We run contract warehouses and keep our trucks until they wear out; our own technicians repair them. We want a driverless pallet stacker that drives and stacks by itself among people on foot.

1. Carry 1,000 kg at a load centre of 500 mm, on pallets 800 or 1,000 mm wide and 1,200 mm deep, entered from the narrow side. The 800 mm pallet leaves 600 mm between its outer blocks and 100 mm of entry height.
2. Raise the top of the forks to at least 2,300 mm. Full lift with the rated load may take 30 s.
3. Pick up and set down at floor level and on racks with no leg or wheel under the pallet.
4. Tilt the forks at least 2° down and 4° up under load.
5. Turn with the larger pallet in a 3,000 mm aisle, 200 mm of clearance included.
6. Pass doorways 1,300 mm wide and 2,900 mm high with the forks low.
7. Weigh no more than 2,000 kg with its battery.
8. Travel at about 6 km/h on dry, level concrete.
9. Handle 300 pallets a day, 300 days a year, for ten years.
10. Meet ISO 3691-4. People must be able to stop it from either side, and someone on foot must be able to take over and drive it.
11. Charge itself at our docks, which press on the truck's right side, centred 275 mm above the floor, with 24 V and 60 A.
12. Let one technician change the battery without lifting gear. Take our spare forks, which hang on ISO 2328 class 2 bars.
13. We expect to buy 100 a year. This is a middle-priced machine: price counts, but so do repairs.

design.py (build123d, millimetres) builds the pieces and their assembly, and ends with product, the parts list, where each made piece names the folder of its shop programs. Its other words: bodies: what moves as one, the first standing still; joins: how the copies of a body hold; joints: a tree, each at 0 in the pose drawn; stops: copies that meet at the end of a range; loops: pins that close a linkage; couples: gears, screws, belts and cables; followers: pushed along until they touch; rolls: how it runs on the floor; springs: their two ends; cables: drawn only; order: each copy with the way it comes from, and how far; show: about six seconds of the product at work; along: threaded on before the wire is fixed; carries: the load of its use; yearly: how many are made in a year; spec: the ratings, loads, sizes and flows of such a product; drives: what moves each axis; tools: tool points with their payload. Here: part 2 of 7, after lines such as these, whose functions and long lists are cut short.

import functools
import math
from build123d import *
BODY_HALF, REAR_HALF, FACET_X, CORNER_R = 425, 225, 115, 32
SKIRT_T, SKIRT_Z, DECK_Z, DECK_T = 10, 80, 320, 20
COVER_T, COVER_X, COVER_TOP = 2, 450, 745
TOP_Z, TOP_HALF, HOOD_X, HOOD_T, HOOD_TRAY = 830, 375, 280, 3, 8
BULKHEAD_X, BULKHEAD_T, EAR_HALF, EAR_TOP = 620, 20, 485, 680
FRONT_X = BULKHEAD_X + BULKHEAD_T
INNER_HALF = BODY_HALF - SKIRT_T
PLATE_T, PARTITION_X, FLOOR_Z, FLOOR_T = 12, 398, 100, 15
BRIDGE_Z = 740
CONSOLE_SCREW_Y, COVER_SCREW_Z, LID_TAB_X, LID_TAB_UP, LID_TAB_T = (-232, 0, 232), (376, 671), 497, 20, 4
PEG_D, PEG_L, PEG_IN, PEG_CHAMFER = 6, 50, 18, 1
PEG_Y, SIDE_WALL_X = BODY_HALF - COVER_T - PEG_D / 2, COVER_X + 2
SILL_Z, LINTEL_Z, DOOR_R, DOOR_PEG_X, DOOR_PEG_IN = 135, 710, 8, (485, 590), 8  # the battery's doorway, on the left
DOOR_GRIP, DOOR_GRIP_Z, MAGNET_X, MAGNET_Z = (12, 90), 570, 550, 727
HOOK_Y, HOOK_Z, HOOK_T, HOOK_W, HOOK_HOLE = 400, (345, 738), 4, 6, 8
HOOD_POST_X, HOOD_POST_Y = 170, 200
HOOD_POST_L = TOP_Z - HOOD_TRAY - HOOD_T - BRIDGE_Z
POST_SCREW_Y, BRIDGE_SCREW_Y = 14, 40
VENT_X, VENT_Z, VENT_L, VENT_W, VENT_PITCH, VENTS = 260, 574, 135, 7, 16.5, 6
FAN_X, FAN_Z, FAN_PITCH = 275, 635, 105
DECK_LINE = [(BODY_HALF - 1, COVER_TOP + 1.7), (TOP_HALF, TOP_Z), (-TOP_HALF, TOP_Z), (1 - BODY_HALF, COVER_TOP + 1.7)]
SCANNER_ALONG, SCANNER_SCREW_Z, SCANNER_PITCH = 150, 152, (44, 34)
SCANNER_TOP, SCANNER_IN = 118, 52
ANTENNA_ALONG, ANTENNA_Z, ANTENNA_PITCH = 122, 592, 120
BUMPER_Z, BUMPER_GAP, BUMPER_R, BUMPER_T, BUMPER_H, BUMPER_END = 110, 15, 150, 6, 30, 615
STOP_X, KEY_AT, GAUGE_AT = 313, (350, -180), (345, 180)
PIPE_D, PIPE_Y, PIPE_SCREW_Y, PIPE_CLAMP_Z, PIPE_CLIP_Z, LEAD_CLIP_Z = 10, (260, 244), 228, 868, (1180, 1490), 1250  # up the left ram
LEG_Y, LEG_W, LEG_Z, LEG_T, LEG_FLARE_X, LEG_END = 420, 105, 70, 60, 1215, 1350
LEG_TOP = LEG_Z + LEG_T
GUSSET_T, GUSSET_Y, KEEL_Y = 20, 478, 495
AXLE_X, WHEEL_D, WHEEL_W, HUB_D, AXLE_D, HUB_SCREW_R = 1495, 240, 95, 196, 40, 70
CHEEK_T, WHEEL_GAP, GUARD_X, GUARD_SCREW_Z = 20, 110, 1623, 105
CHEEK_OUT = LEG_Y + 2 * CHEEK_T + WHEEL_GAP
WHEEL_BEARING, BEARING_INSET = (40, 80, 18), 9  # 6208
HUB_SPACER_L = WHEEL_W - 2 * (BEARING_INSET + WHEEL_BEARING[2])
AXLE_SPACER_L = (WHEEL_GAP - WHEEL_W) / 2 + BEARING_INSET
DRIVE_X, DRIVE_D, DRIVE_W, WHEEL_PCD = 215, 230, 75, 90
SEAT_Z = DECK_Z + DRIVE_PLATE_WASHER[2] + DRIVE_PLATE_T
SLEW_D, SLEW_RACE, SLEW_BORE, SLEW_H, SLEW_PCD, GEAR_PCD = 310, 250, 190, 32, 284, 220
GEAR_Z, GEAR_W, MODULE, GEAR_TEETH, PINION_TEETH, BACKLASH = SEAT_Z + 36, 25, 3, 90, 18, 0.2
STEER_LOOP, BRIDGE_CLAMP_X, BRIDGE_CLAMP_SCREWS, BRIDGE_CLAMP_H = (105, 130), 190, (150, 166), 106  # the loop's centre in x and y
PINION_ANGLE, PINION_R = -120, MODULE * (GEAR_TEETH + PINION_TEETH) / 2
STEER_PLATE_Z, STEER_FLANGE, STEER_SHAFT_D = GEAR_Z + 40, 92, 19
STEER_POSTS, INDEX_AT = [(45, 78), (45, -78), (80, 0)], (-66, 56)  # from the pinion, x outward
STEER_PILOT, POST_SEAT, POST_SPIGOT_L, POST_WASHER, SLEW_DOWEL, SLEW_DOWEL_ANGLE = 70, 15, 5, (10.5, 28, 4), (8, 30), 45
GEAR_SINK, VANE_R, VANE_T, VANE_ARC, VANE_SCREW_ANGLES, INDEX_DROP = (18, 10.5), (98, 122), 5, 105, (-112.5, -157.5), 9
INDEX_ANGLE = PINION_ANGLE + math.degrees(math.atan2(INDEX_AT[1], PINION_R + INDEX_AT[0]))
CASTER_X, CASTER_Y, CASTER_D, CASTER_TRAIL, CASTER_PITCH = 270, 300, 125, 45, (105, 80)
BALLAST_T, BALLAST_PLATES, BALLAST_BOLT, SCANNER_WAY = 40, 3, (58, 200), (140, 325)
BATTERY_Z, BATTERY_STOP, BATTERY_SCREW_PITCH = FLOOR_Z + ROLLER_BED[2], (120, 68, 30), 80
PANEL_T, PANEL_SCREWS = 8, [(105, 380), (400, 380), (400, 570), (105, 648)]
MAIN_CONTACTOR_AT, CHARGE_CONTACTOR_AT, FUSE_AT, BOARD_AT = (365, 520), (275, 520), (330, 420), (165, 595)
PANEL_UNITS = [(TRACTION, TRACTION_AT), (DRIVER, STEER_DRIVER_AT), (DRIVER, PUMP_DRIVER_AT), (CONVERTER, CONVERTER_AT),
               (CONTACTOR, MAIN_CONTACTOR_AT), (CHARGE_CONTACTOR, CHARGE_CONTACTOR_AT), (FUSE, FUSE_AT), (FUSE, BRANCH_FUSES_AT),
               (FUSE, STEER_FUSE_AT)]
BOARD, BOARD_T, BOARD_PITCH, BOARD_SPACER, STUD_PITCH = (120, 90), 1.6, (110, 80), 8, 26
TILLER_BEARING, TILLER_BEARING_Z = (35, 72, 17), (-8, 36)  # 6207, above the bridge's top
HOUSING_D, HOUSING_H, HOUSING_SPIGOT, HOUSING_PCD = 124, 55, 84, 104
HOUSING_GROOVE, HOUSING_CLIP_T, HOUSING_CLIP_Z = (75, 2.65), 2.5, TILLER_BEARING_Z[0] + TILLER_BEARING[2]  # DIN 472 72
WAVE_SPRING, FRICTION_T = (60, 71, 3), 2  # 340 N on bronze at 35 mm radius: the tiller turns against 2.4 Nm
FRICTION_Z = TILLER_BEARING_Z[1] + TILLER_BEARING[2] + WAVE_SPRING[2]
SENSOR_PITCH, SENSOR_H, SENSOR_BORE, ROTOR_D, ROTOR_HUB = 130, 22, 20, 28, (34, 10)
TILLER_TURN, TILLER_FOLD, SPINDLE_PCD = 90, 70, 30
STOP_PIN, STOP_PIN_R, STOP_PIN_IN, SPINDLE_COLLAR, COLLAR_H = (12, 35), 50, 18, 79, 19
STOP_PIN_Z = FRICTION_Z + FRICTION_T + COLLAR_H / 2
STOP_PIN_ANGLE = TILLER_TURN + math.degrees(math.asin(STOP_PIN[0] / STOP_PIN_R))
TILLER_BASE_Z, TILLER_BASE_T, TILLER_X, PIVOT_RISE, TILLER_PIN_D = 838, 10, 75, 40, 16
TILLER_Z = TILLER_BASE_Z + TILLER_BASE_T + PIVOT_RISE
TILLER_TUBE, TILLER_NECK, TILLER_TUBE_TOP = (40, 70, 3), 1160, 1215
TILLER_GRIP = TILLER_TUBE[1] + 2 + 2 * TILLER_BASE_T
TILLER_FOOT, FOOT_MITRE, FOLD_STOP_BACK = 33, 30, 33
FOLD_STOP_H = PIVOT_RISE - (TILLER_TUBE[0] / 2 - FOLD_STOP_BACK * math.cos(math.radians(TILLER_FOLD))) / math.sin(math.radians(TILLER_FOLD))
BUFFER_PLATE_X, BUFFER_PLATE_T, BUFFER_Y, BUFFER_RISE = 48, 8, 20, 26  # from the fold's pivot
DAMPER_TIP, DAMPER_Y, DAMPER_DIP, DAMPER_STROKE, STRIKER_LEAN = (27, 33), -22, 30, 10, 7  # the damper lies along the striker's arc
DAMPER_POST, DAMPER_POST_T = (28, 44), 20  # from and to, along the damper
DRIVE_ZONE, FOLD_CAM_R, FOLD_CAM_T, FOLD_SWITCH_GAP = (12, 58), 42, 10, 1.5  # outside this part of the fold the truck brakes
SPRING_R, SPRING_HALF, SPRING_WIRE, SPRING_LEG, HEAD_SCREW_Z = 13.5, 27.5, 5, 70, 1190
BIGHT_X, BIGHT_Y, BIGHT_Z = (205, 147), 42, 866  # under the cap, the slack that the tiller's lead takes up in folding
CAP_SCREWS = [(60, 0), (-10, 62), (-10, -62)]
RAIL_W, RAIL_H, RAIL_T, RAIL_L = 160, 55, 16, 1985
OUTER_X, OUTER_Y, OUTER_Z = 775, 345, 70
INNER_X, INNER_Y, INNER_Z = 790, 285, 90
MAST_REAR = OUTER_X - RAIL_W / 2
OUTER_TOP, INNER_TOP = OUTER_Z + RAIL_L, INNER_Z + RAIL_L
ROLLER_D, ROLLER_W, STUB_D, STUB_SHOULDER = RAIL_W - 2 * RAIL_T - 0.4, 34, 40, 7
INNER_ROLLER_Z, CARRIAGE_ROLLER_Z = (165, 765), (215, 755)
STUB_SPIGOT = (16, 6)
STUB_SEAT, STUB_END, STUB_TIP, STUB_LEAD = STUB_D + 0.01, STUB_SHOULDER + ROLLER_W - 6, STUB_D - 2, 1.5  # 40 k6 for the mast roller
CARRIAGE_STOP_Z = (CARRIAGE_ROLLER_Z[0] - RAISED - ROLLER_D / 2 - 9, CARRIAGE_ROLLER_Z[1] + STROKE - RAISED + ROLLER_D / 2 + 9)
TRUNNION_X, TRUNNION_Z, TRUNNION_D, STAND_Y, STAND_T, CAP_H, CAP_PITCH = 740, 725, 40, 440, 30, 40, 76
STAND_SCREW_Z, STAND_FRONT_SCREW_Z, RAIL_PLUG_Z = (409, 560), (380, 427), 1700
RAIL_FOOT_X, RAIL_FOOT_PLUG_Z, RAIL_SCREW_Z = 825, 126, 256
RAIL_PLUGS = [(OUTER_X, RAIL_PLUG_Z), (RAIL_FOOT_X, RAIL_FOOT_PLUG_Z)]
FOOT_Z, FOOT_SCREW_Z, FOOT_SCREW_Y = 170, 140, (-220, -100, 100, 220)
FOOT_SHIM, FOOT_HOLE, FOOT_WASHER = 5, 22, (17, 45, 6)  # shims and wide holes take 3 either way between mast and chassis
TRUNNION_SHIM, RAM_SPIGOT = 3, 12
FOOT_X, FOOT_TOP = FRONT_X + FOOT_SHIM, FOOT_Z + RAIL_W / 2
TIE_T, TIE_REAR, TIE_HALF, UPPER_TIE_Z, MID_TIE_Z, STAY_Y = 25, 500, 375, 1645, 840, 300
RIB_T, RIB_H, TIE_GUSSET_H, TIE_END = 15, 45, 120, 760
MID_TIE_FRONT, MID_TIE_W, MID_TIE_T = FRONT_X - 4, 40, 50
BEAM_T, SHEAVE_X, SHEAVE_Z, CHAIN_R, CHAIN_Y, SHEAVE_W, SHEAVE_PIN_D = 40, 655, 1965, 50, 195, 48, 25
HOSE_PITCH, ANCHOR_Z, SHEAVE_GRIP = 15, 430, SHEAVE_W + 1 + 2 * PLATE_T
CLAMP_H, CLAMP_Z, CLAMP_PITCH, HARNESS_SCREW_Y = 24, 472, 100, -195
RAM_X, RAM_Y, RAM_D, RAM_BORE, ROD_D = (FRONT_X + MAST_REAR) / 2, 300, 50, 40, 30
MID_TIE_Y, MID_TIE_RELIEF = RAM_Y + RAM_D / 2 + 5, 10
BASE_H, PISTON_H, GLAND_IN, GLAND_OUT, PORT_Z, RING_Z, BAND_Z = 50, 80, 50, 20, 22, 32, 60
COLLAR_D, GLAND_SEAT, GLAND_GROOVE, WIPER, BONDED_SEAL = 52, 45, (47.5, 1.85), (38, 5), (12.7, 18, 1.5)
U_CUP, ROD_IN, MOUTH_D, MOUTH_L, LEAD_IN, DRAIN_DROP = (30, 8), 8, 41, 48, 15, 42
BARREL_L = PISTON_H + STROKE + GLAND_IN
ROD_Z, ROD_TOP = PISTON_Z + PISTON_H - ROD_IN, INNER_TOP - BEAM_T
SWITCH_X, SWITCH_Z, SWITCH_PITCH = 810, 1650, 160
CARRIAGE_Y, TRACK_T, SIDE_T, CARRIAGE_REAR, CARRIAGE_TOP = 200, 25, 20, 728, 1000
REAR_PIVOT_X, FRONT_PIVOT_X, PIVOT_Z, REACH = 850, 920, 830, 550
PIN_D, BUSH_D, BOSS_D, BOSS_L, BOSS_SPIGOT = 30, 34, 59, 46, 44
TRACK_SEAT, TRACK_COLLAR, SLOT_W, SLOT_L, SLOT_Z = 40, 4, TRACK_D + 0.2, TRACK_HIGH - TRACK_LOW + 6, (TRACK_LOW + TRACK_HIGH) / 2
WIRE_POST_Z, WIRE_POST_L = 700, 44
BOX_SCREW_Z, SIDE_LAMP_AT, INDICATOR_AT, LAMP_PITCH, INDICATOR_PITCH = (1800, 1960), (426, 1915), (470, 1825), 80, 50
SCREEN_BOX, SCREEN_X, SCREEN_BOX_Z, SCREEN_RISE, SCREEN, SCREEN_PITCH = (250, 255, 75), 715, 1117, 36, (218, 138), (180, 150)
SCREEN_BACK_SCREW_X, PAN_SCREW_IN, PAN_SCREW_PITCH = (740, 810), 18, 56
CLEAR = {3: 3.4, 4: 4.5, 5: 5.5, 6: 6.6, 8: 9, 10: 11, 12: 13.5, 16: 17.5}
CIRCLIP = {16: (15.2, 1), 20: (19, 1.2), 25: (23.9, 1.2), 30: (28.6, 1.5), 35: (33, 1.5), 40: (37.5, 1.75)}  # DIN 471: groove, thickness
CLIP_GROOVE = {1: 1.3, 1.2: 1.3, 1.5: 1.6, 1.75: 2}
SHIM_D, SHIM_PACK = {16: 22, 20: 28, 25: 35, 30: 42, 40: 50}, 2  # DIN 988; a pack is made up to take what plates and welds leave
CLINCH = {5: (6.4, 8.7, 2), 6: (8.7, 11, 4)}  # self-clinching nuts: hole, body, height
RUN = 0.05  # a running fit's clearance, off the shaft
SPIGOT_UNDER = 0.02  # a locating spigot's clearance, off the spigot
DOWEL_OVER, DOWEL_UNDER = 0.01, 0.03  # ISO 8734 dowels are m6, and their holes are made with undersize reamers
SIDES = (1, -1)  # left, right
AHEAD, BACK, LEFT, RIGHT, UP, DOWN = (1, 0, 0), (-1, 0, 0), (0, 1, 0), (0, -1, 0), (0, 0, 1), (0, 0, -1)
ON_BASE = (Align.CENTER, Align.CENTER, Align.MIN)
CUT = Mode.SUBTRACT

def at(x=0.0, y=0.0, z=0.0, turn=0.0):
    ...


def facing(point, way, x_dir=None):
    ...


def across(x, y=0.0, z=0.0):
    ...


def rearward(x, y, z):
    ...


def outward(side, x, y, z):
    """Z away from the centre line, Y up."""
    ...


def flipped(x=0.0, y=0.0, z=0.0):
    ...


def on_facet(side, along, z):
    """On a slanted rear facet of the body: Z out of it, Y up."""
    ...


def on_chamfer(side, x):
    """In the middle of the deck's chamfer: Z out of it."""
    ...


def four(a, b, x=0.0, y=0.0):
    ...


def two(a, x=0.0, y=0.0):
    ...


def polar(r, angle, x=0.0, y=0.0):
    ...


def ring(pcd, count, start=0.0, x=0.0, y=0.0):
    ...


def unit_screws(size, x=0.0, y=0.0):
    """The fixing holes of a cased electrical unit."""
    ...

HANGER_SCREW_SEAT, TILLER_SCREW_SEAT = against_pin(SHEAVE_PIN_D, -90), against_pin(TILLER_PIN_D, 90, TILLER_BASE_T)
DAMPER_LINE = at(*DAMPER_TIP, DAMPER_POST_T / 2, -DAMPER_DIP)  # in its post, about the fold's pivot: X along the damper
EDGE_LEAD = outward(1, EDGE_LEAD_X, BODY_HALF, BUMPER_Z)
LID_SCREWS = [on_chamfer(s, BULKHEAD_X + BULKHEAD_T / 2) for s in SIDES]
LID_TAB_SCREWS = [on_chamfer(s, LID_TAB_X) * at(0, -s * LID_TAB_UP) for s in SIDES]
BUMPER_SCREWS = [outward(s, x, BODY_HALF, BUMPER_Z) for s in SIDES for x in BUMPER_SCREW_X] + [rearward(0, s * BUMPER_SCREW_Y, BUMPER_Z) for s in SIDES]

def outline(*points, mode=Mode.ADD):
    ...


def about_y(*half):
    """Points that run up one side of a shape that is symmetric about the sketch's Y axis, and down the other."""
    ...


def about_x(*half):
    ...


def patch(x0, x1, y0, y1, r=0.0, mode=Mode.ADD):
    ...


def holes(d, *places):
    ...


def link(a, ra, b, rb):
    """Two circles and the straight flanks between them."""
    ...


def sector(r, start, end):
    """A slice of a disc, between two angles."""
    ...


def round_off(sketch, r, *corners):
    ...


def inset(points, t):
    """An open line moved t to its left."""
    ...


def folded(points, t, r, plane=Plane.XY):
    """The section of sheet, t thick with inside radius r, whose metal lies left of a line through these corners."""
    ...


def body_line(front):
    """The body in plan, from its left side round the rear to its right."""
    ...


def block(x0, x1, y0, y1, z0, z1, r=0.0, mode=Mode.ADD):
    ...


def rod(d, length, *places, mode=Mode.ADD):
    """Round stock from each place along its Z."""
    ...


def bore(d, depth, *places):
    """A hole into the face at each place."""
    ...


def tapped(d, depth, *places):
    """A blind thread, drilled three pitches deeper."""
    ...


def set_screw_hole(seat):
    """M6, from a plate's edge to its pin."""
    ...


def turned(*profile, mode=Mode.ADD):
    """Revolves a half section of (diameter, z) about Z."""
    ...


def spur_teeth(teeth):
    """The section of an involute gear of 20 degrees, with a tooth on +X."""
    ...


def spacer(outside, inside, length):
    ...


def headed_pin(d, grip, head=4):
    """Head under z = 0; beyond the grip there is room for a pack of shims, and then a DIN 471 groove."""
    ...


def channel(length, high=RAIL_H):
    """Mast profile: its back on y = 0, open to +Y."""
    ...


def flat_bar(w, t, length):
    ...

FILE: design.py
def make_battery_stop():
    """One at each end of the battery; the left one is unscrewed to roll it out."""
    l, h, t = BATTERY_STOP
    with BuildPart() as part:
        with BuildSketch():
            patch(-l / 2, l / 2, 0, h, 5)
        extrude(amount=t)
        bore(CLEAR[10], h, *(facing((x, h, t / 2), LEFT) for x, _ in two(BATTERY_SCREW_PITCH)))
    return part.part


def make_side_wall():
    with BuildPart() as part:
        with BuildSketch():
            patch(SIDE_WALL_X, BULKHEAD_X, DECK_Z, COVER_TOP - 1)
        extrude(amount=SKIRT_T)
        bore(PEG_D + 0.5, PEG_IN + 4, *(facing((SIDE_WALL_X, z, SKIRT_T / 2), BACK) for z in COVER_SCREW_Z))  # for the rear cover's pegs
    return part.part


def make_lintel():
    """Over the battery's doorway it ties the partition to the bulkhead."""
    with BuildPart() as part:
        with BuildSketch():
            patch(PARTITION_X + PLATE_T, BULKHEAD_X, LINTEL_Z, COVER_TOP - 1)
            holes(6, (MAGNET_X, MAGNET_Z))
        extrude(amount=PLATE_T)
    return part.part


def make_battery_door():
    """It stands on two pegs in the sill and a magnet holds its top: pulled out by the notch, it lifts off without a tool."""
    deep, long = DOOR_GRIP
    with BuildPart() as part:
        with BuildSketch() as sketch:
            patch(SIDE_WALL_X + 1, BULKHEAD_X - 2, SILL_Z, COVER_TOP - 1)
            round_off(sketch, DOOR_R, (SIDE_WALL_X, SILL_Z), (BULKHEAD_X, SILL_Z))
            patch(SIDE_WALL_X - deep, SIDE_WALL_X + deep, DOOR_GRIP_Z - long / 2, DOOR_GRIP_Z + long / 2, DOOR_R, CUT)
        extrude(amount=COVER_T)
    return part.part


def make_lid_tab():
    """From the inside of a side wall up under the lid's chamfer."""
    low, high = (Vector(p) for p in inset(DECK_LINE[:2], COVER_T))
    knee = low + (high - low) * (low.X - INNER_HALF) / (low.X - high.X)
    line = [(INNER_HALF, COVER_TOP - 30), tuple(knee)[:2], tuple(low + (high - low) * 0.85)[:2]]
    with BuildPart() as part:
        extrude(folded(line, LID_TAB_T, LID_TAB_T, Plane.YZ), 15, both=True)
        bore(6, COVER_T + LID_TAB_T, on_chamfer(1, 0) * at(0, -LID_TAB_UP))
    return part.part


def make_rear_post():
    with BuildPart() as part:
        with BuildSketch():
            patch(-25, 25, DECK_Z, BRIDGE_Z - PLATE_T)
            holes(6, *((0, z) for z in COVER_SCREW_Z))
        extrude(amount=PLATE_T)
        tapped(6, 15, *(facing((s * POST_SCREW_Y, BRIDGE_Z - PLATE_T, PLATE_T / 2), LEFT) for s in SIDES))
    return part.part


def make_leg():
    with BuildPart() as part:
        with BuildSketch():
            outline((FRONT_X, LEG_Y), (LEG_END, LEG_Y), (LEG_END, CHEEK_OUT), (LEG_END - 15, CHEEK_OUT), (LEG_FLARE_X, LEG_Y + LEG_W),
                    (FRONT_X, LEG_Y + LEG_W))
        extrude(amount=LEG_T)
    return part.part


def make_gusset():
    with BuildPart() as part:
        with BuildSketch():
            outline((0, 0), (395, 0), (395, 14), (180, 100), (0, 100))
        extrude(amount=GUSSET_T)
    return part.part


def make_keel():
    with BuildPart() as part:
        with BuildSketch():
            outline((0, 0), (0, -30), (120, -30), (320, -8), (320, 0))
        extrude(amount=GUSSET_T)
    return part.part


def make_wheel_cheek():
    rear, front, low = LEG_END - AXLE_X, GUARD_X - AXLE_X, LEG_Z - WHEEL_D / 2
    with BuildPart() as part:
        with BuildSketch() as sketch:
            outline((rear, low), (front, low), (front, 20), (45, 72), (-45, 72), (-100, 42), (rear + 15, 36), (rear, low + LEG_T))
            round_off(sketch, 90, (45, 72), (-45, 72))
            holes(AXLE_D + 0.25, (0, 0))
        extrude(amount=CHEEK_T)
        tapped(8, 16, facing((front, GUARD_SCREW_Z - WHEEL_D / 2, CHEEK_T / 2), AHEAD))
        bore(8, -low - AXLE_D / 2 + 1, facing((0, low, CHEEK_T / 2), RIGHT))
    return part.part


def make_wheel_guard():
    with BuildPart() as part:
        with BuildSketch():
            patch(-WHEEL_GAP / 2 - CHEEK_T, WHEEL_GAP / 2 + CHEEK_T, -30, 35, 3)
            holes(CLEAR[8], *two(WHEEL_GAP + CHEEK_T))
        extrude(amount=PLATE_T)
    return part.part


def make_wheel_hub():
    seat, clip_z = WHEEL_BEARING[1] - 0.02, WHEEL_W - BEARING_INSET
    with BuildPart() as part:
        turned((172, 0), (HUB_D - 3, 0), (HUB_D, 1.5), (HUB_D, WHEEL_W - 1.5), (HUB_D - 3, WHEEL_W), (172, WHEEL_W), (166, WHEEL_W - 3),
               (seat + 1.6, WHEEL_W - 3), (seat, WHEEL_W - 3.8), (seat, clip_z + 2.65), (83.5, clip_z + 2.65), (83.5, clip_z),
               (seat, clip_z),  # DIN 472 groove
               (seat, BEARING_INSET), (72, BEARING_INSET), (72, 3), (166, 3))
        tapped(6, 14, at(0, HUB_SCREW_R, WHEEL_W - 3))
    return part.part


def make_wheel_axle():
    return headed_pin(AXLE_D, WHEEL_GAP + 2 * CHEEK_T, 8)


def make_hub_spacer():
    return spacer(49, AXLE_D + 0.4, HUB_SPACER_L)


def make_axle_spacer():
    return spacer(49, AXLE_D + 0.4, AXLE_SPACER_L - SHIM_PACK - 0.1)


def make_ballast_plate():
    with BuildPart() as part:
        with BuildSketch() as sketch:
            line = inset(body_line(PARTITION_X - 6), SKIRT_T + 7)[:3]
            outline(*line, (line[2][0], 160), (line[0][0], 160))
            round_off(sketch, 25, *line[1:])
            holes(CLEAR[12], *four(*CASTER_PITCH, CASTER_X, CASTER_Y))
            holes(CLEAR[16], BALLAST_BOLT)
            holes(44, SCANNER_WAY)
        extrude(amount=BALLAST_T)
    return part.part


def make_scanner_bracket():
    """On the inside of the facet, in the facet's coordinates."""
    drop = SCANNER_TOP - SCANNER_SCREW_Z
    with BuildPart() as part:
        extrude(folded([(drop, -SKIRT_T - 80), (drop, -SKIRT_T), (27, -SKIRT_T)][::-1], 4, 4, Plane.YZ), 32, both=True)
        bore(CLINCH[6][0], 5, *(at(*p, -SKIRT_T) for p in four(*SCANNER_PITCH)))
        seat = facing((0, drop + 4, -SCANNER_IN), LEFT, AHEAD)
        bore(CLEAR[5], 5, *(seat * at(*p) for p in two(44)))
        bore(14, 5, seat)
    return part.part


def bumper_line():
    out = BUMPER_GAP + BUMPER_T / 2
    return about_x((BUMPER_END, BODY_HALF + out), (-out, BODY_HALF + out))


def make_bumper_rail():
    with BuildPart() as part:
        section = folded(inset(bumper_line(), -BUMPER_T / 2), BUMPER_T, BUMPER_R - BUMPER_T / 2, Plane.XY.offset(BUMPER_Z))
        extrude(section, BUMPER_H / 2, both=True)
        with Locations(*(place * at(z=BUMPER_GAP + BUMPER_T) for place in BUMPER_SCREWS)):
            CounterSinkHole(CLEAR[6] / 2, 6.8, BUMPER_T + 1, 90)
        bore(8, BUMPER_T + 1, EDGE_LEAD * at(z=BUMPER_GAP + BUMPER_T))
    return part.part


def make_bumper_spacer():
    return spacer(19, CLEAR[6], BUMPER_GAP)


# ---- Steering and electrics
VANE_SCREWS = [polar(GEAR_PCD / 2, a) for a in VANE_SCREW_ANGLES]


def make_ring_gear():
    with BuildPart() as part:
        extrude(spur_teeth(GEAR_TEETH), GEAR_W)
        bore(SLEW_BORE, GEAR_W, at(z=GEAR_W))
        bore(CLEAR[10], GEAR_W, *(at(*p, GEAR_W) for p in ring(GEAR_PCD, 8)))
        bore(*GEAR_SINK, *(at(*p, GEAR_W) for p in ring(GEAR_PCD, 8)))
        tapped(4, 10, *(at(*p, GEAR_W) for p in VANE_SCREWS))
    return part.part


def make_index_vane():
    """It lies under the index switch all through a left turn and never in a right one: its edge is straight ahead."""
    with BuildPart() as part:
        with BuildSketch():
            add(sector(VANE_R[1], INDEX_ANGLE - VANE_ARC, INDEX_ANGLE))
            Circle(VANE_R[0], mode=CUT)
        extrude(amount=VANE_T)
        with Locations(*(at(*p, VANE_T) for p in VANE_SCREWS)):
            CounterSinkHole(CLEAR[4] / 2, 4.6, VANE_T, 90)
    return part.part


PINION_W, PINION_HUB, KEY_W, KEY_TOP = GEAR_W + 3, (40, 12), 6, 12.3
SET_SCREW_SEAT = facing((0, PINION_HUB[0] / 2, PINION_W + PINION_HUB[1] / 2), LEFT)


def make_pinion():
    length = PINION_W + PINION_HUB[1]
    with BuildPart() as part:
        extrude(spur_teeth(PINION_TEETH), PINION_W)
        rod(*PINION_HUB, at(z=PINION_W))
        bore(STEER_SHAFT_D, length, at(z=length))
        block(0, KEY_TOP, -KEY_W / 2, KEY_W / 2, 0, length, mode=CUT)  # DIN 6885 keyway
        bore(5, 12, SET_SCREW_SEAT)
    return part.part


def make_steering_plate():
    with BuildPart() as part:
        with BuildSketch() as sketch:
            corners = about_x((-84, 78), (55, 98), (100, 20))
            outline(*corners)
            round_off(sketch, 12, *corners)
            holes(184, (-PINION_R, 0))
            holes(STEER_PILOT, (0, 0))
            holes(6, *four(STEER_FLANGE, STEER_FLANGE))
            holes(POST_SEAT, *STEER_POSTS)
            holes(12.5, INDEX_AT)
        extrude(amount=PLATE_T)
    return part.part


def make_steering_post():
    """A spigot at each end fits the drive plate and the steering plate."""
    fit, high, end = POST_SEAT - SPIGOT_UNDER, STEER_PLATE_Z - SEAT_Z, POST_SPIGOT_L
    with BuildPart() as part:
        turned((CLEAR[10], -end), (fit - 1.2, -end), (fit, 0.6 - end), (fit, 0), (24, 0), (24, high), (fit, high), (fit, high + end - 0.6),
               (fit - 1.2, high + end), (CLEAR[10], high + end))
    return part.part


def make_electrical_panel():
    with BuildPart() as part:
        with BuildSketch():
            patch(92, 412, 368, 733, 8)
            holes(CLEAR[6], *PANEL_SCREWS)
            holes(5, *(p for size, place in PANEL_UNITS for p in unit_screws(size, *place)))
            holes(3, *four(*BOARD_PITCH, *BOARD_AT))
        extrude(amount=PANEL_T)
    return part.part


def make_stop_board():
    with BuildPart() as part:
        with BuildSketch():
            Rectangle(*BOARD)
            holes(3.2, *four(*BOARD_PITCH))
        extrude(amount=BOARD_T)
    return part.part


# ---- Covers
def make_rear_cover():
    with BuildPart() as part:
        extrude(folded(body_line(COVER_X), COVER_T, CORNER_R - COVER_T, Plane.XY.offset(DECK_Z)), COVER_TOP - DECK_Z - 0.5, dir=UP)
        with BuildSketch(Plane(outward(-1, VENT_X, BODY_HALF, VENT_Z))):
            with GridLocations(VENT_PITCH, 1, VENTS, 1):
                SlotOverall(VENT_L, VENT_W, rotation=90)
        extrude(amount=-COVER_T, mode=CUT)
        fan, antenna = outward(1, FAN_X, BODY_HALF, FAN_Z), on_facet(-1, ANTENNA_ALONG, ANTENNA_Z)
        bore(116, COVER_T, fan)
        bore(CLEAR[4], COVER_T, *(fan * at(*p) for p in four(FAN_PITCH, FAN_PITCH)))
        bore(CLEAR[5], COVER_T, *(antenna * at(0, s * ANTENNA_PITCH / 2) for s in SIDES))
        bore(12, COVER_T, antenna)
        bore(CLEAR[6], COVER_T, *(rearward(0, 0, z) for z in COVER_SCREW_Z))
    return part.part


def make_cover_peg():
    """Two inside the front edge of the right wing slide into the side wall; two more are the battery door's feet."""
    with BuildPart() as part:
        Cylinder(PEG_D / 2, PEG_L, align=ON_BASE)
        chamfer(part.edges().filter_by(GeomType.CIRCLE), PEG_CHAMFER)
    return part.part


def make_cover_hook():
    """Two inside the left wing slide into the partition, and the cover's screws keep them there."""
    wing, root, tip, near, far = BODY_HALF - COVER_T, PARTITION_X - 3, PARTITION_X + PLATE_T - 1, HOOK_Y - HOOK_W / 2, HOOK_Y + HOOK_W / 2
    with BuildPart() as part:
        with BuildSketch():
            outline((root - 30, wing), (root - 12, near), (tip - 3, near), (tip, near + 1.5), (tip, far - 1.5), (tip - 3, far), (root, far),
                    (root, wing))
        extrude(amount=HOOK_T)
    return part.part


def hood_body(wall, front, foot=COVER_TOP):
    """The hood as one solid, wall inside its skin: from the height of foot up, and forward to front."""
    slope = (BODY_HALF - TOP_HALF) / (TOP_Z - COVER_TOP)
    lean = wall * math.hypot(1, slope)
    with BuildPart() as part:
        for z in (foot, TOP_Z - wall):
            with BuildSketch(Plane.XY.offset(z)) as sketch:
                line = inset(body_line(front), (z - COVER_TOP) * slope + lean)
                outline(*line)
                round_off(sketch, CORNER_R + 8 - lean, *line[1:-1])
        loft(ruled=True)
        fillet(part.edges().group_by(Axis.Z)[-1].filter_by(lambda edge: edge.center().X < front - 1), 14 - wall)
        for z, grow in ((TOP_Z - HOOD_TRAY - wall, 0.4 * wall), (TOP_Z - wall, 0.4 * wall + HOOD_TRAY)):
            with BuildSketch(Plane.XY.offset(z)):
                patch(125 - grow, 262 + grow, -290 - grow, 290 + grow, 30 + grow)
        loft(ruled=True, mode=CUT)
        fillet(part.faces().sort_by(Axis.Z)[-1].inner_wires()[0].edges(), 10 - wall)
    return part.part


def make_hood():
    with BuildPart() as part:
        add(hood_body(0, HOOD_X))
        add(hood_body(HOOD_T, HOOD_X + 5, COVER_TOP - 5), mode=CUT)
        bore(50, HOOD_T + 1, at(DRIVE_X, 0, TOP_Z - HOOD_TRAY))
        bore(8, HOOD_T + 1, *(at(HOOD_POST_X, s * HOOD_POST_Y, TOP_Z - HOOD_TRAY) for s in SIDES))
    return part.part


def deck_sheet(x0, x1):
    extrude(folded(DECK_LINE, COVER_T, COVER_T, Plane.YZ.offset(x0)), x1 - x0, dir=AHEAD)


def make_console():
    with BuildPart() as part:
        deck_sheet(HOOD_X + 1, COVER_X)
        bore(22.5, COVER_T, *(on_chamfer(s, STOP_X) for s in SIDES), at(*KEY_AT, TOP_Z))  # 22 mm buttons, IEC 60947-5-1
        bore(52.5, COVER_T, at(*GAUGE_AT, TOP_Z))
        bore(CLEAR[6], COVER_T, *(at(PARTITION_X + PLATE_T / 2, y, TOP_Z) for y in CONSOLE_SCREW_Y))
    return part.part


def make_battery_lid():
    with BuildPart() as part:
        deck_sheet(COVER_X + 2, FRONT_X)
        bore(CLEAR[6], COVER_T, *LID_SCREWS, *LID_TAB_SCREWS)
    return part.part


# ---- Tiller
def make_bridge():
    with BuildPart() as part:
        with BuildSketch() as sketch:
            tips = [(HOOD_POST_X - 20, HOOD_POST_Y + 20), (HOOD_POST_X + 20, HOOD_POST_Y + 20)]
            outline(*about_x((COVER_T, 25), (110, 60), *tips, (260, 80), (PARTITION_X, 60)))
            round_off(sketch, 12, *about_x(*tips))
            holes(HOUSING_SPIGOT + 0.5, (DRIVE_X, 0))
            holes(CLEAR[8], *ring(HOUSING_PCD, 4, 45, DRIVE_X))
            holes(6, *((HOOD_POST_X, s * HOOD_POST_Y) for s in SIDES), *((BRIDGE_CLAMP_X, y) for y in BRIDGE_CLAMP_SCREWS))
            holes(5, *two(SENSOR_PITCH, DRIVE_X))
            holes(CLEAR[6], *((COVER_T + PLATE_T / 2, s * POST_SCREW_Y) for s in SIDES))
        extrude(amount=PLATE_T)
        tapped(6, 15, *(facing((PARTITION_X, s * BRIDGE_SCREW_Y, PLATE_T / 2), AHEAD) for s in SIDES))
    return part.part


def make_hood_post():
    return spacer(19, CLEAR[6], HOOD_POST_L)


STOP_PINS = [polar(STOP_PIN_R, s * STOP_PIN_ANGLE) for s in SIDES]


def make_tiller_housing():
    """The lower bearing lies between a shoulder and a circlip, and holds the tiller both ways."""
    seat, (groove, wide) = TILLER_BEARING[1] - 0.02, HOUSING_GROOVE
    with BuildPart() as part:
        turned((64, -PLATE_T), (HOUSING_SPIGOT - 2, -PLATE_T), (HOUSING_SPIGOT, 1 - PLATE_T), (HOUSING_SPIGOT, 0), (HOUSING_D - 1, 0),
               (HOUSING_D, 0.5), (HOUSING_D, HOUSING_H - 1), (HOUSING_D - 2, HOUSING_H), (seat + 1.6, HOUSING_H), (seat, HOUSING_H - 0.8),
               (seat, HOUSING_CLIP_Z + wide), (groove, HOUSING_CLIP_Z + wide), (groove, HOUSING_CLIP_Z), (seat, HOUSING_CLIP_Z),
               (seat, TILLER_BEARING_Z[0]), (64, TILLER_BEARING_Z[0]))
        tapped(8, 16, *(flipped(*p) for p in ring(HOUSING_PCD, 4, 45)))
        bore(STOP_PIN[0] - DOWEL_UNDER, STOP_PIN_IN, *(at(*p, HOUSING_H) for p in STOP_PINS))
    return part.part


def make_tiller_spacer():
    return spacer(TILLER_BEARING[1] - 0.2, 64, TILLER_BEARING_Z[1] - HOUSING_CLIP_Z - HOUSING_CLIP_T)


def make_friction_plate():
    """The wave spring presses it up against the spindle's collar; its ears on the stop pins keep it from turning."""
    with BuildPart() as part:
        with BuildSketch():
            for pin in STOP_PINS:
                link((0, 0), 41, pin, 11)
            holes(WAVE_SPRING[0], (0, 0))
            holes(STOP_PIN[0] + 0.3, *STOP_PINS)
        extrude(amount=FRICTION_T)
    return part.part


def make_tiller_spindle():
    """Its origin lies on the bridge."""
    d, top, (root, clip) = TILLER_BEARING[0] + 0.01, TILLER_BASE_Z - BRIDGE_Z, CIRCLIP[TILLER_BEARING[0]]
    low, high, collar = TILLER_BEARING_Z[0], TILLER_BEARING_Z[1] + TILLER_BEARING[2], FRICTION_Z + FRICTION_T
    groove, tail, end = low - CLIP_GROOVE[clip], SENSOR_BORE - RUN, -PLATE_T - SENSOR_H - ROTOR_HUB[1] - 1
    with BuildPart() as part:
        turned((12, end), (tail - 2, end), (tail, end + 1), (tail, groove - 2), (d - 1, groove - 2), (d, groove - 1.5), (d, groove), (root, groove),
               (root, low), (d, low), (d, high), (44, high), (44, collar), (SPINDLE_COLLAR, collar), (SPINDLE_COLLAR, collar + COLLAR_H),
               (46, collar + COLLAR_H), (46, top - 0.5), (45, top), (12, top))
        tapped(8, 12, *(at(*p, top) for p in ring(SPINDLE_PCD, 4, 45)))
        bore(STOP_PIN[0] - DOWEL_UNDER, STOP_PIN_IN, facing((SPINDLE_COLLAR / 2, 0, STOP_PIN_Z), AHEAD))
    return part.part


def teardrop(inward_by):
    """The tiller's base in plan, about the spindle."""
    link((20, 0), 95 - inward_by, (TILLER_X - DRIVE_X + 10, 0), 62 - inward_by)
    patch(TILLER_X - DRIVE_X - 44 + inward_by, TILLER_X - DRIVE_X + 10, inward_by - 56, 56 - inward_by, 6)


def make_tiller_base():
    with BuildPart() as part:
        with BuildSketch():
            teardrop(5)
            holes(12, (0, 0))
            holes(CLEAR[8], *ring(SPINDLE_PCD, 4, 45))
            holes(5, *CAP_SCREWS)
            holes(6, (TILLER_X - DRIVE_X + SPRING_R, -SPRING_HALF))
        extrude(amount=TILLER_BASE_T)
    return part.part


def make_tiller_lug():
    with BuildPart() as part:
        with BuildSketch() as sketch:
            patch(-38, 28, -PIVOT_RISE, 22)
            round_off(sketch, 18, (-38, 22), (28, 22))
            holes(TILLER_PIN_D, (0, 0))
        extrude(amount=TILLER_BASE_T)
        set_screw_hole(TILLER_SCREW_SEAT)
    return part.part


def make_fold_stop():
    """It stands between the lugs; the lowered arm lies flat on its mitred top."""
    with BuildPart() as part:
        add(flat_bar(PLATE_T, TILLER_TUBE[1], PIVOT_RISE))
        split(bisect_by=Plane(at(z=FOLD_STOP_H) * Rot(0, 90 - TILLER_FOLD, 0)), keep=Keep.BOTTOM)
    return part.part


def make_buffer_plate():
    """Across the base, ahead of the arm: it holds the buffer and the fold switch; the tiller's lead passes over its step."""
    top, step, right = BUFFER_RISE + 10, BUFFER_RISE - 10, DAMPER_Y + DAMPER_POST_T / 2
    with BuildPart() as part:
        with BuildSketch() as sketch:
            outline((right, -PIVOT_RISE), (33, -PIVOT_RISE), (33, top), (7, top), (7, step), (right, step))
            round_off(sketch, 6, (33, top), (7, top), (7, step))
            holes(12, (0, 0), (BUFFER_Y, BUFFER_RISE))
        extrude(amount=BUFFER_PLATE_T)
    return part.part


def by_damper(along, above):
    return tuple((DAMPER_LINE * at(along, above)).position)[:2]


def make_damper_post():
    """Beside the buffer plate, about the fold's pivot."""
    near, far = DAMPER_POST
    with BuildPart() as part:
        with BuildSketch():
            outline((BUFFER_PLATE_X - 4, -PIVOT_RISE), (BUFFER_PLATE_X + 18, -PIVOT_RISE), by_damper(far, -13), by_damper(far, 12),
                    by_damper(near, 12), by_damper(near, -13))
        extrude(amount=DAMPER_POST_T)
        rod(12, far - near, DAMPER_LINE * across(near), mode=CUT)
    return part.part


def make_striker():
    """On the arm's front, about the pivot: its face is square to the damper at half stroke."""
    face, slope, touch = TILLER_TUBE[0] / 2, 90 - DAMPER_DIP - STRIKER_LEAN, by_damper(0, 1.5)
    tip = polar(6, slope, *touch)
    with BuildPart() as part:
        with BuildSketch():
            outline((face, touch[1] - (touch[0] - face) * math.tan(math.radians(slope))), tip, (tip[0] - 2, tip[1] + 3), (face, tip[1] + 8))
        extrude(amount=FOLD_CAM_T)
    return part.part


def make_fold_cam():
    """On the arm's front, about the pivot: its rim faces the fold switch only in the driving zone."""
    face = TILLER_TUBE[0] / 2
    upper, lower = (polar(FOLD_CAM_R, -a) for a in DRIVE_ZONE)
    with BuildPart() as part:
        with BuildSketch():
            with BuildLine():
                Polyline(upper, (face, upper[1]), (face, -TILLER_FOOT), lower)
                RadiusArc(upper, lower, FOLD_CAM_R)
            make_face()
        extrude(amount=FOLD_CAM_T)
    return part.part

def make_tiller_cap():
    """About the spindle, from the underside of the base."""
    pivot = TILLER_X - DRIVE_X
    with BuildPart() as part:
        with BuildSketch(Plane.XY.offset(-2)):
            teardrop(0)
        extrude(amount=32)
        chamfer(part.edges().group_by(Axis.Z)[-1], 4)
        for z, front, half, r in ((29, 88, 51, 45), (52, 20, 51.5, 40), (90, pivot + 66, 52, 12)):
            with BuildSketch(Plane.XY.offset(z)):
                outline(*about_x((pivot - 40, half), (front - r, half), (front, half - r)))
        loft(ruled=True)
        with BuildSketch(Plane.XY.offset(-2)):
            teardrop(4.5)
        extrude(amount=2 + TILLER_BASE_T, mode=CUT)
        block(pivot - 60, pivot + BUFFER_PLATE_X, -48, 48, 0, 95, mode=CUT)
        for front, half, top in ((pivot + 104, 33, 68), (pivot + 76, 33, 83), (pivot + 66, 33, 87), (24, 24, 34)):  # for damper and screws
            block(pivot, front, -half, half, 0, top, mode=CUT)
        block(pivot, -2, 0, BIGHT_Y + 4, 0, 44, mode=CUT)  # for the lead's slack
        with BuildSketch(Plane.XZ):  # for the fold switch and the leads
            outline((pivot, 0), (24, 0), (24, 44), (pivot + 62, 87), (pivot, 87))
        extrude(amount=8, both=True, mode=CUT)
        rod(28, 120, facing((pivot, -60, TILLER_Z - TILLER_BASE_Z), LEFT), mode=CUT)
        bore(CLEAR[5], 40, *(at(*p, 45) for p in CAP_SCREWS))
        bore(11, 40, *(at(*p, TILLER_BASE_T + 46) for p in CAP_SCREWS))
    return part.part


def make_tiller_arm():
    """From its pivot up; the mitred foot swings clear of the spring's leg."""
    (deep, wide, wall), length = TILLER_TUBE, TILLER_TUBE_TOP - TILLER_Z
    with BuildPart() as part:
        with BuildSketch(Plane.XY.offset(-TILLER_FOOT)):
            RectangleRounded(deep, wide, 2 * wall)
            RectangleRounded(deep - 2 * wall, wide - 2 * wall, wall, mode=CUT)
        extrude(amount=length + TILLER_FOOT)
        split(bisect_by=Plane(at(deep / 2, 0, -TILLER_FOOT) * Rot(0, FOOT_MITRE, 0)))
        rod(TILLER_PIN_D, wide, facing((0, -wide / 2, 0), LEFT), mode=CUT)
        bore(CLINCH[6][0], wall + 1, *(facing((deep / 2, s * 18, HEAD_SCREW_Z - TILLER_Z), AHEAD) for s in SIDES))
        bore(14, wall + 1, facing((deep / 2, 0, 30), AHEAD))
    return part.part


def make_tiller_pin():
    return headed_pin(TILLER_PIN_D, TILLER_GRIP)


# ---- Mast
def outer_rail(side, *screws):
    on_web = lambda x, z: facing((side * (OUTER_X - x), 0, z - OUTER_Z), RIGHT)
    with BuildPart() as part:
        channel(RAIL_L)
        bore(6, RAIL_T, on_web(RAIL_FOOT_X, RAIL_SCREW_Z), *(on_web(*p) for p in screws))
        bore(12, RAIL_T, *(on_web(*p) for p in RAIL_PLUGS))  # the mast rollers are greased through them
        bore(STUB_SPIGOT[0], STUB_SPIGOT[1] + 1.5, on_web(TRUNNION_X, TRUNNION_Z))
    return part.part


def make_outer_rail_left():
    return outer_rail(1, *((SWITCH_X, SWITCH_Z + s * SWITCH_PITCH / 2) for s in SIDES))


def make_outer_rail_right():
    return outer_rail(-1, *((x, SCREEN_BOX_Z) for x in SCREEN_BACK_SCREW_X))


def make_inner_rail(side=1):
    """The left one, or the right; the blind holes in its back place the roller stubs."""
    with BuildPart() as part:
        channel(RAIL_L)
        bore(12, RAIL_T, *(facing((0, 0, z - INNER_Z), RIGHT) for z in CARRIAGE_STOP_Z))
        bore(STUB_SPIGOT[0], STUB_SPIGOT[1] + 1.5, *(facing((side * (INNER_X - OUTER_X), 0, z - INNER_Z), RIGHT) for z in INNER_ROLLER_Z))
    return part.part


def make_mast_foot():
    """A channel, lying across the truck with +X up."""
    with BuildPart() as part:
        channel(2 * OUTER_Y, MAST_REAR - FOOT_X)
        bore(FOOT_HOLE, RAIL_T, *(facing((FOOT_SCREW_Z - FOOT_Z, 0, OUTER_Y + y), RIGHT) for y in FOOT_SCREW_Y))
        bore(RAM_SPIGOT + 0.5, RAIL_T, *(facing((RAIL_W / 2, RAM_X - FOOT_X, OUTER_Y + s * RAM_Y), AHEAD) for s in SIDES))
    return part.part


def make_foot_shim():
    """Slotted, so that it drops over its screw; the pack sets the mast plumb."""
    with BuildPart() as part:
        with BuildSketch():
            RectangleRounded(75, 75, 5)
            patch(-CLEAR[16] / 2, CLEAR[16] / 2, -60, CLEAR[16] / 2, 8, CUT)
        extrude(amount=FOOT_SHIM)
    return part.part


def make_top_tie():
    with BuildPart() as part:
        with BuildSketch() as sketch:
            patch(TIE_REAR, OUTER_X + RAIL_W / 2, -TIE_HALF, TIE_HALF)
            patch(585, 900, -OUTER_Y, OUTER_Y, 25, CUT)
            round_off(sketch, 50, *((TIE_REAR, s * TIE_HALF) for s in SIDES))
        extrude(amount=TIE_T)
    return part.part


def make_upper_tie():
    with BuildPart() as part:
        with BuildSketch() as sketch:
            seat = RAM_D / 2 + 0.5
            outline(*about_x((TIE_REAR, TIE_HALF), (TIE_END, TIE_HALF), (TIE_END, OUTER_Y), (MAST_REAR - 5, OUTER_Y), (MAST_REAR - 5, 250),
                             (FRONT_X, 250)))
            round_off(sketch, 30, *((TIE_REAR, s * TIE_HALF) for s in SIDES))
            round_off(sketch, 6, *((FRONT_X, s * 250) for s in SIDES))
            for s in SIDES:
                patch(RAM_X - seat, 800, s * RAM_Y - seat, s * RAM_Y + seat, seat - 0.01, CUT)
                patch(525, 570, *sorted((s * 60, s * 265)), 20, CUT)
            holes(CLEAR[16], *((SHEAVE_X - CHAIN_R, s * CHAIN_Y) for s in SIDES))
            patch(SHEAVE_X - CHAIN_R - 20, SHEAVE_X - CHAIN_R + 12, -36, 36, 14, CUT)
            holes(6, *((SHEAVE_X - CHAIN_R, y) for y, _ in two(CLAMP_PITCH)))
        extrude(amount=TIE_T)
        tapped(6, 14, across(FRONT_X, HARNESS_SCREW_Y, TIE_T / 2))
        rod(10, TIE_HALF - RAM_Y, *(outward(s, RAM_X, RAM_Y, TIE_T / 2) for s in SIDES), mode=CUT)
    return part.part


def make_chain_beam():
    """On edge under the upper tie's front: it takes the pull of both chains out to the gussets."""
    return flat_bar(RIB_T, RIB_H, 2 * (OUTER_Y - RIB_T))


def make_tie_gusset():
    """Under the upper tie, from the chain beam's end to the rail's rear flange."""
    with BuildPart() as part:
        with BuildSketch():
            outline((FRONT_X - RIB_T, 0), (FRONT_X - RIB_T, -RIB_H - 5), (MAST_REAR - 12, -TIE_GUSSET_H), (MAST_REAR, -TIE_GUSSET_H), (MAST_REAR, 0))
        extrude(amount=RIB_T)
    return part.part


def make_mid_tie():
    """Welded to each rail's web and rear flange, it keeps trunnions and rollers from twisting the rails."""
    rear = MID_TIE_FRONT - MID_TIE_W
    with BuildPart() as part:
        with BuildSketch() as sketch:
            outline(*about_x((rear, TIE_HALF), (TIE_END, TIE_HALF), (TIE_END, OUTER_Y), (MAST_REAR, OUTER_Y), (MAST_REAR, MID_TIE_Y),
                             (MID_TIE_FRONT, MID_TIE_Y)))
            round_off(sketch, 30, *((rear, s * TIE_HALF) for s in SIDES))
            round_off(sketch, 20, *((MID_TIE_FRONT, s * MID_TIE_Y) for s in SIDES))
            holes(MID_TIE_RELIEF, *((MAST_REAR, s * OUTER_Y) for s in SIDES))
        extrude(amount=MID_TIE_T)
        tapped(6, 14, across(MID_TIE_FRONT, PIPE_SCREW_Y, PIPE_CLAMP_Z - MID_TIE_Z))
    return part.part


def make_box_stay():
    with BuildPart() as part:
        with BuildSketch():
            patch(TIE_REAR, TIE_REAR + 40, UPPER_TIE_Z + TIE_T, OUTER_TOP - TIE_T)
        extrude(amount=PLATE_T)
        tapped(6, 15, *(facing((TIE_REAR, z, PLATE_T / 2), BACK) for z in BOX_SCREW_Z))
    return part.part


def make_trunnion():
    """Its spigot stands in a jig-drilled hole of the rail while it is welded."""
    shoulder, end = STAND_Y - OUTER_Y - TRUNNION_SHIM - 0.1, STAND_Y + STAND_T - OUTER_Y + 3
    spigot, deep = STUB_SPIGOT[0] - SPIGOT_UNDER, STUB_SPIGOT[1]
    with BuildPart() as part:
        turned((0, -deep), (spigot - 2, -deep), (spigot, 1 - deep), (spigot, 0), (84, 0), (88, 2), (88, 38), (84, 40), (60, 40), (60, shoulder - 1),
               (58, shoulder), (TRUNNION_D - 0.2, shoulder), (TRUNNION_D - 0.2, end - 1.5), (TRUNNION_D - 3, end), (0, end))
    return part.part


def make_mast_stand():
    """About the trunnion. Screwed to the bulkhead and then welded to it and to the leg, it also braces the leg's root.
    Both seats are then bored in line, with the caps on."""
    rear, low = FRONT_X - TRUNNION_X, LEG_TOP - TRUNNION_Z
    with BuildPart() as part:
        with BuildSketch():
            outline((rear + 10, low), (75, low), (75, 0), (-75, 0), (-75, -30), (rear, EAR_TOP - TRUNNION_Z), (rear, low + 10))
            holes(TRUNNION_D, (0, 0))
        extrude(amount=STAND_T)
        tapped(16, 34, *(facing((x, 0, STAND_T / 2), LEFT) for x, _ in two(CAP_PITCH)))
        tapped(10, 24, *(facing((rear, z - TRUNNION_Z, STAND_T / 2), BACK) for z in STAND_SCREW_Z))
        tapped(6, 14, *(facing((75, z - TRUNNION_Z, STAND_T / 2), AHEAD) for z in STAND_FRONT_SCREW_Z))
    return part.part


def make_trunnion_cap():
    with BuildPart() as part:
        with BuildSketch() as sketch:
            patch(-75, 75, 0, CAP_H)
            round_off(sketch, 8, (-75, CAP_H), (75, CAP_H))
            holes(TRUNNION_D, (0, 0))
        extrude(amount=STAND_T)
        bore(CLEAR[16], CAP_H, *(facing((x, CAP_H, STAND_T / 2), LEFT) for x, _ in two(CAP_PITCH)))
    return part.part


def make_roller_stub():
    """Its spigot stands in a jig-drilled hole while it is welded."""
    spigot, deep = STUB_SPIGOT[0] - SPIGOT_UNDER, STUB_SPIGOT[1]
    with BuildPart() as part:
        turned((0, -deep), (spigot - 2, -deep), (spigot, 1 - deep), (spigot, 0), (50, 0), (54, 2), (54, STUB_SHOULDER), (STUB_SEAT, STUB_SHOULDER),
               (STUB_SEAT, STUB_END - STUB_LEAD), (STUB_TIP, STUB_END), (0, STUB_END))
    return part.part


def make_cross_beam():
    rear = INNER_X - RAIL_W / 2
    with BuildPart() as part:
        with BuildSketch() as sketch:
            outline(*about_x((615, 250), (645, RAM_Y + 25), (MAST_REAR - 4, RAM_Y + 25), (MAST_REAR - 4, INNER_Y), (rear, INNER_Y),
                             (rear, INNER_Y - RAIL_H + 4), (678, INNER_Y - RAIL_H + 4)))
            round_off(sketch, 12, *((645, s * (RAM_Y + 25)) for s in SIDES))
            holes(CLEAR[12], *((RAM_X, s * RAM_Y) for s in SIDES))
        extrude(amount=BEAM_T)
    return part.part


def make_lower_tie():
    """Its right end stands before the lift switch until the forks are 500 above the floor."""
    with BuildPart() as part:
        with BuildSketch():
            outline(*about_y((INNER_Y - 12, 0), (INNER_Y - 12, 240), (INNER_Y - RAIL_H, 240), (150, 110)))
        extrude(amount=PLATE_T)
    return part.part


def make_switch_cam():
    front = INNER_X + RAIL_W / 2
    with BuildPart() as part:
        with BuildSketch() as sketch:
            corners = [(front + 25, INNER_Y - 30), (front + 25, OUTER_Y + 21), (front, OUTER_Y + 21)]
            outline((front, INNER_Y - 45), *corners)
            round_off(sketch, 5, *corners)
        extrude(amount=PLATE_T)
    return part.part


def make_wire_post():
    return spacer(19, CLEAR[6], WIRE_POST_L)


def make_sheave_hanger():
    with BuildPart() as part:
        with BuildSketch() as sketch:
            patch(-32, 23, -30, ROD_TOP - SHEAVE_Z)
            round_off(sketch, 20, (-32, -30), (23, -30))
            holes(SHEAVE_PIN_D, (0, 0))
        extrude(amount=PLATE_T)
        set_screw_hole(HANGER_SCREW_SEAT)
    return part.part


def make_sheave_pin():
    return headed_pin(SHEAVE_PIN_D, SHEAVE_GRIP)


def make_hose_pulley():
    with BuildPart() as part:
        turned((SHEAVE_PIN_D + 0.2, 0), (106, 0), (108, 1), (108, SHEAVE_W - 1), (106, SHEAVE_W), (SHEAVE_PIN_D + 0.2, SHEAVE_W))
        for z in (SHEAVE_W / 2 + k * HOSE_PITCH for k in (-1, 0, 1)):
            turned((2 * CHAIN_R - 12, z - 6), (110, z - 6), (110, z + 6), (2 * CHAIN_R - 12, z + 6), mode=CUT)
    return part.part


# ---- Lift rams: inside
def make_ram_base():
    with BuildPart() as part:
        turned((0, -15), (RAM_SPIGOT - 2, -15), (RAM_SPIGOT, -14), (RAM_SPIGOT, 0), (RAM_D - 2, 0), (RAM_D, 1), (RAM_D, BASE_H - 2),
               (RAM_D - 4, BASE_H), (0, BASE_H))
        bore(8, BASE_H - PORT_Z, at(z=BASE_H))
        rod(12, RAM_D, facing((0, -RAM_D / 2, PORT_Z), LEFT), mode=CUT)
    return part.part


def make_ram_barrel():
    """The seal passes the drain port in the wide mouth without touching, and a cone leads it into the bore."""
    mouth, cone = BARREL_L - MOUTH_L, (MOUTH_D - RAM_BORE) / 2 / math.tan(math.radians(LEAD_IN))
    with BuildPart() as part:
        turned((RAM_BORE, 0), (RAM_D, 0), (RAM_D, BARREL_L), (MOUTH_D, BARREL_L), (MOUTH_D, mouth), (RAM_BORE, mouth - cone))
        bore(5, 6, facing((-RAM_D / 2, 0, BARREL_L - DRAIN_DROP), BACK))  # the rod side breathes and drains into the tank
    return part.part


def make_ram_collar():
    """On the barrel's end; a DIN 472 circlip in its groove takes the piston's blow on the gland."""
    (root, wide), low = GLAND_GROOVE, GLAND_OUT + 0.1
    top = low + wide + 5
    with BuildPart() as part:
        turned((GLAND_SEAT, 0), (RAM_D - 2, 0), (COLLAR_D, 2), (COLLAR_D, top - 0.5), (COLLAR_D - 1, top), (GLAND_SEAT + 1.6, top),
               (GLAND_SEAT, top - 0.8), (GLAND_SEAT, low + wide), (root, low + wide), (root, low), (GLAND_SEAT, low))
    return part.part


def make_ram_gland():
    """Its shoulder on z = 0, with a seat for the wiper on top."""
    guide, nose, fit, (seat, deep) = ROD_D + 0.1, RAM_BORE - 0.6, GLAND_SEAT - 0.1, WIPER
    with BuildPart() as part:
        turned((guide, -GLAND_IN), (nose - 2, -GLAND_IN), (nose, 1 - GLAND_IN), (nose, 0), (fit - 0.4, 0), (fit, 0.5), (fit, GLAND_OUT),
               (seat + 1, GLAND_OUT), (seat, GLAND_OUT - 0.5), (seat, GLAND_OUT - deep), (guide, GLAND_OUT - deep))
    return part.part


def make_ram_rod():
    length = ROD_TOP - ROD_Z
    with BuildPart() as part:
        Cylinder(ROD_D / 2, length, align=ON_BASE)
        tapped(12, 30, at(z=length), flipped())
    return part.part


def make_ram_piston():
    """The rod's end is centred in the recess in its top."""
    d, (root, wide) = RAM_BORE - 0.4, U_CUP
    low, high = RING_Z - wide / 2 - 1, RING_Z + wide / 2
    with BuildPart() as part:
        turned((20, 0), (d - 2, 0), (d, 1), (d, low), (root, low), (root, high), (d, high), (d, BAND_Z - 0.1), (37, BAND_Z - 0.1),
               (37, BAND_Z + 10.1), (d, BAND_Z + 10.1), (d, PISTON_H - 1), (d - 2, PISTON_H), (ROD_D + 1, PISTON_H), (ROD_D, PISTON_H - 0.5),
               (ROD_D, PISTON_H - ROD_IN), (CLEAR[12], PISTON_H - ROD_IN), (CLEAR[12], 20), (20, 20))
    return part.part


# ---- Carriage, scissors and head
def track_slot(x):
    with Locations((x, SLOT_Z)):
        SlotCenterToCenter(SLOT_L, SLOT_W, rotation=90, mode=CUT)


def make_carriage_side():
    with BuildPart() as part:
        with BuildSketch() as sketch:
            corners = [(CARRIAGE_REAR, 150), (800, 85), (898, 85), (898, 560), (890, 600), (890, 880), (800, CARRIAGE_TOP),
                       (CARRIAGE_REAR, CARRIAGE_TOP)]
            outline(*corners)
            round_off(sketch, 25, corners[1], corners[2], corners[5])
            track_slot(REAR_PIVOT_X)
            holes(BOSS_SPIGOT, (REAR_PIVOT_X, PIVOT_Z))
            patch(770, 850, 585, 695, 38, CUT)
            holes(STUB_SPIGOT[0], *((INNER_X, z) for z in CARRIAGE_ROLLER_Z))
        extrude(amount=TRACK_T)
    return part.part
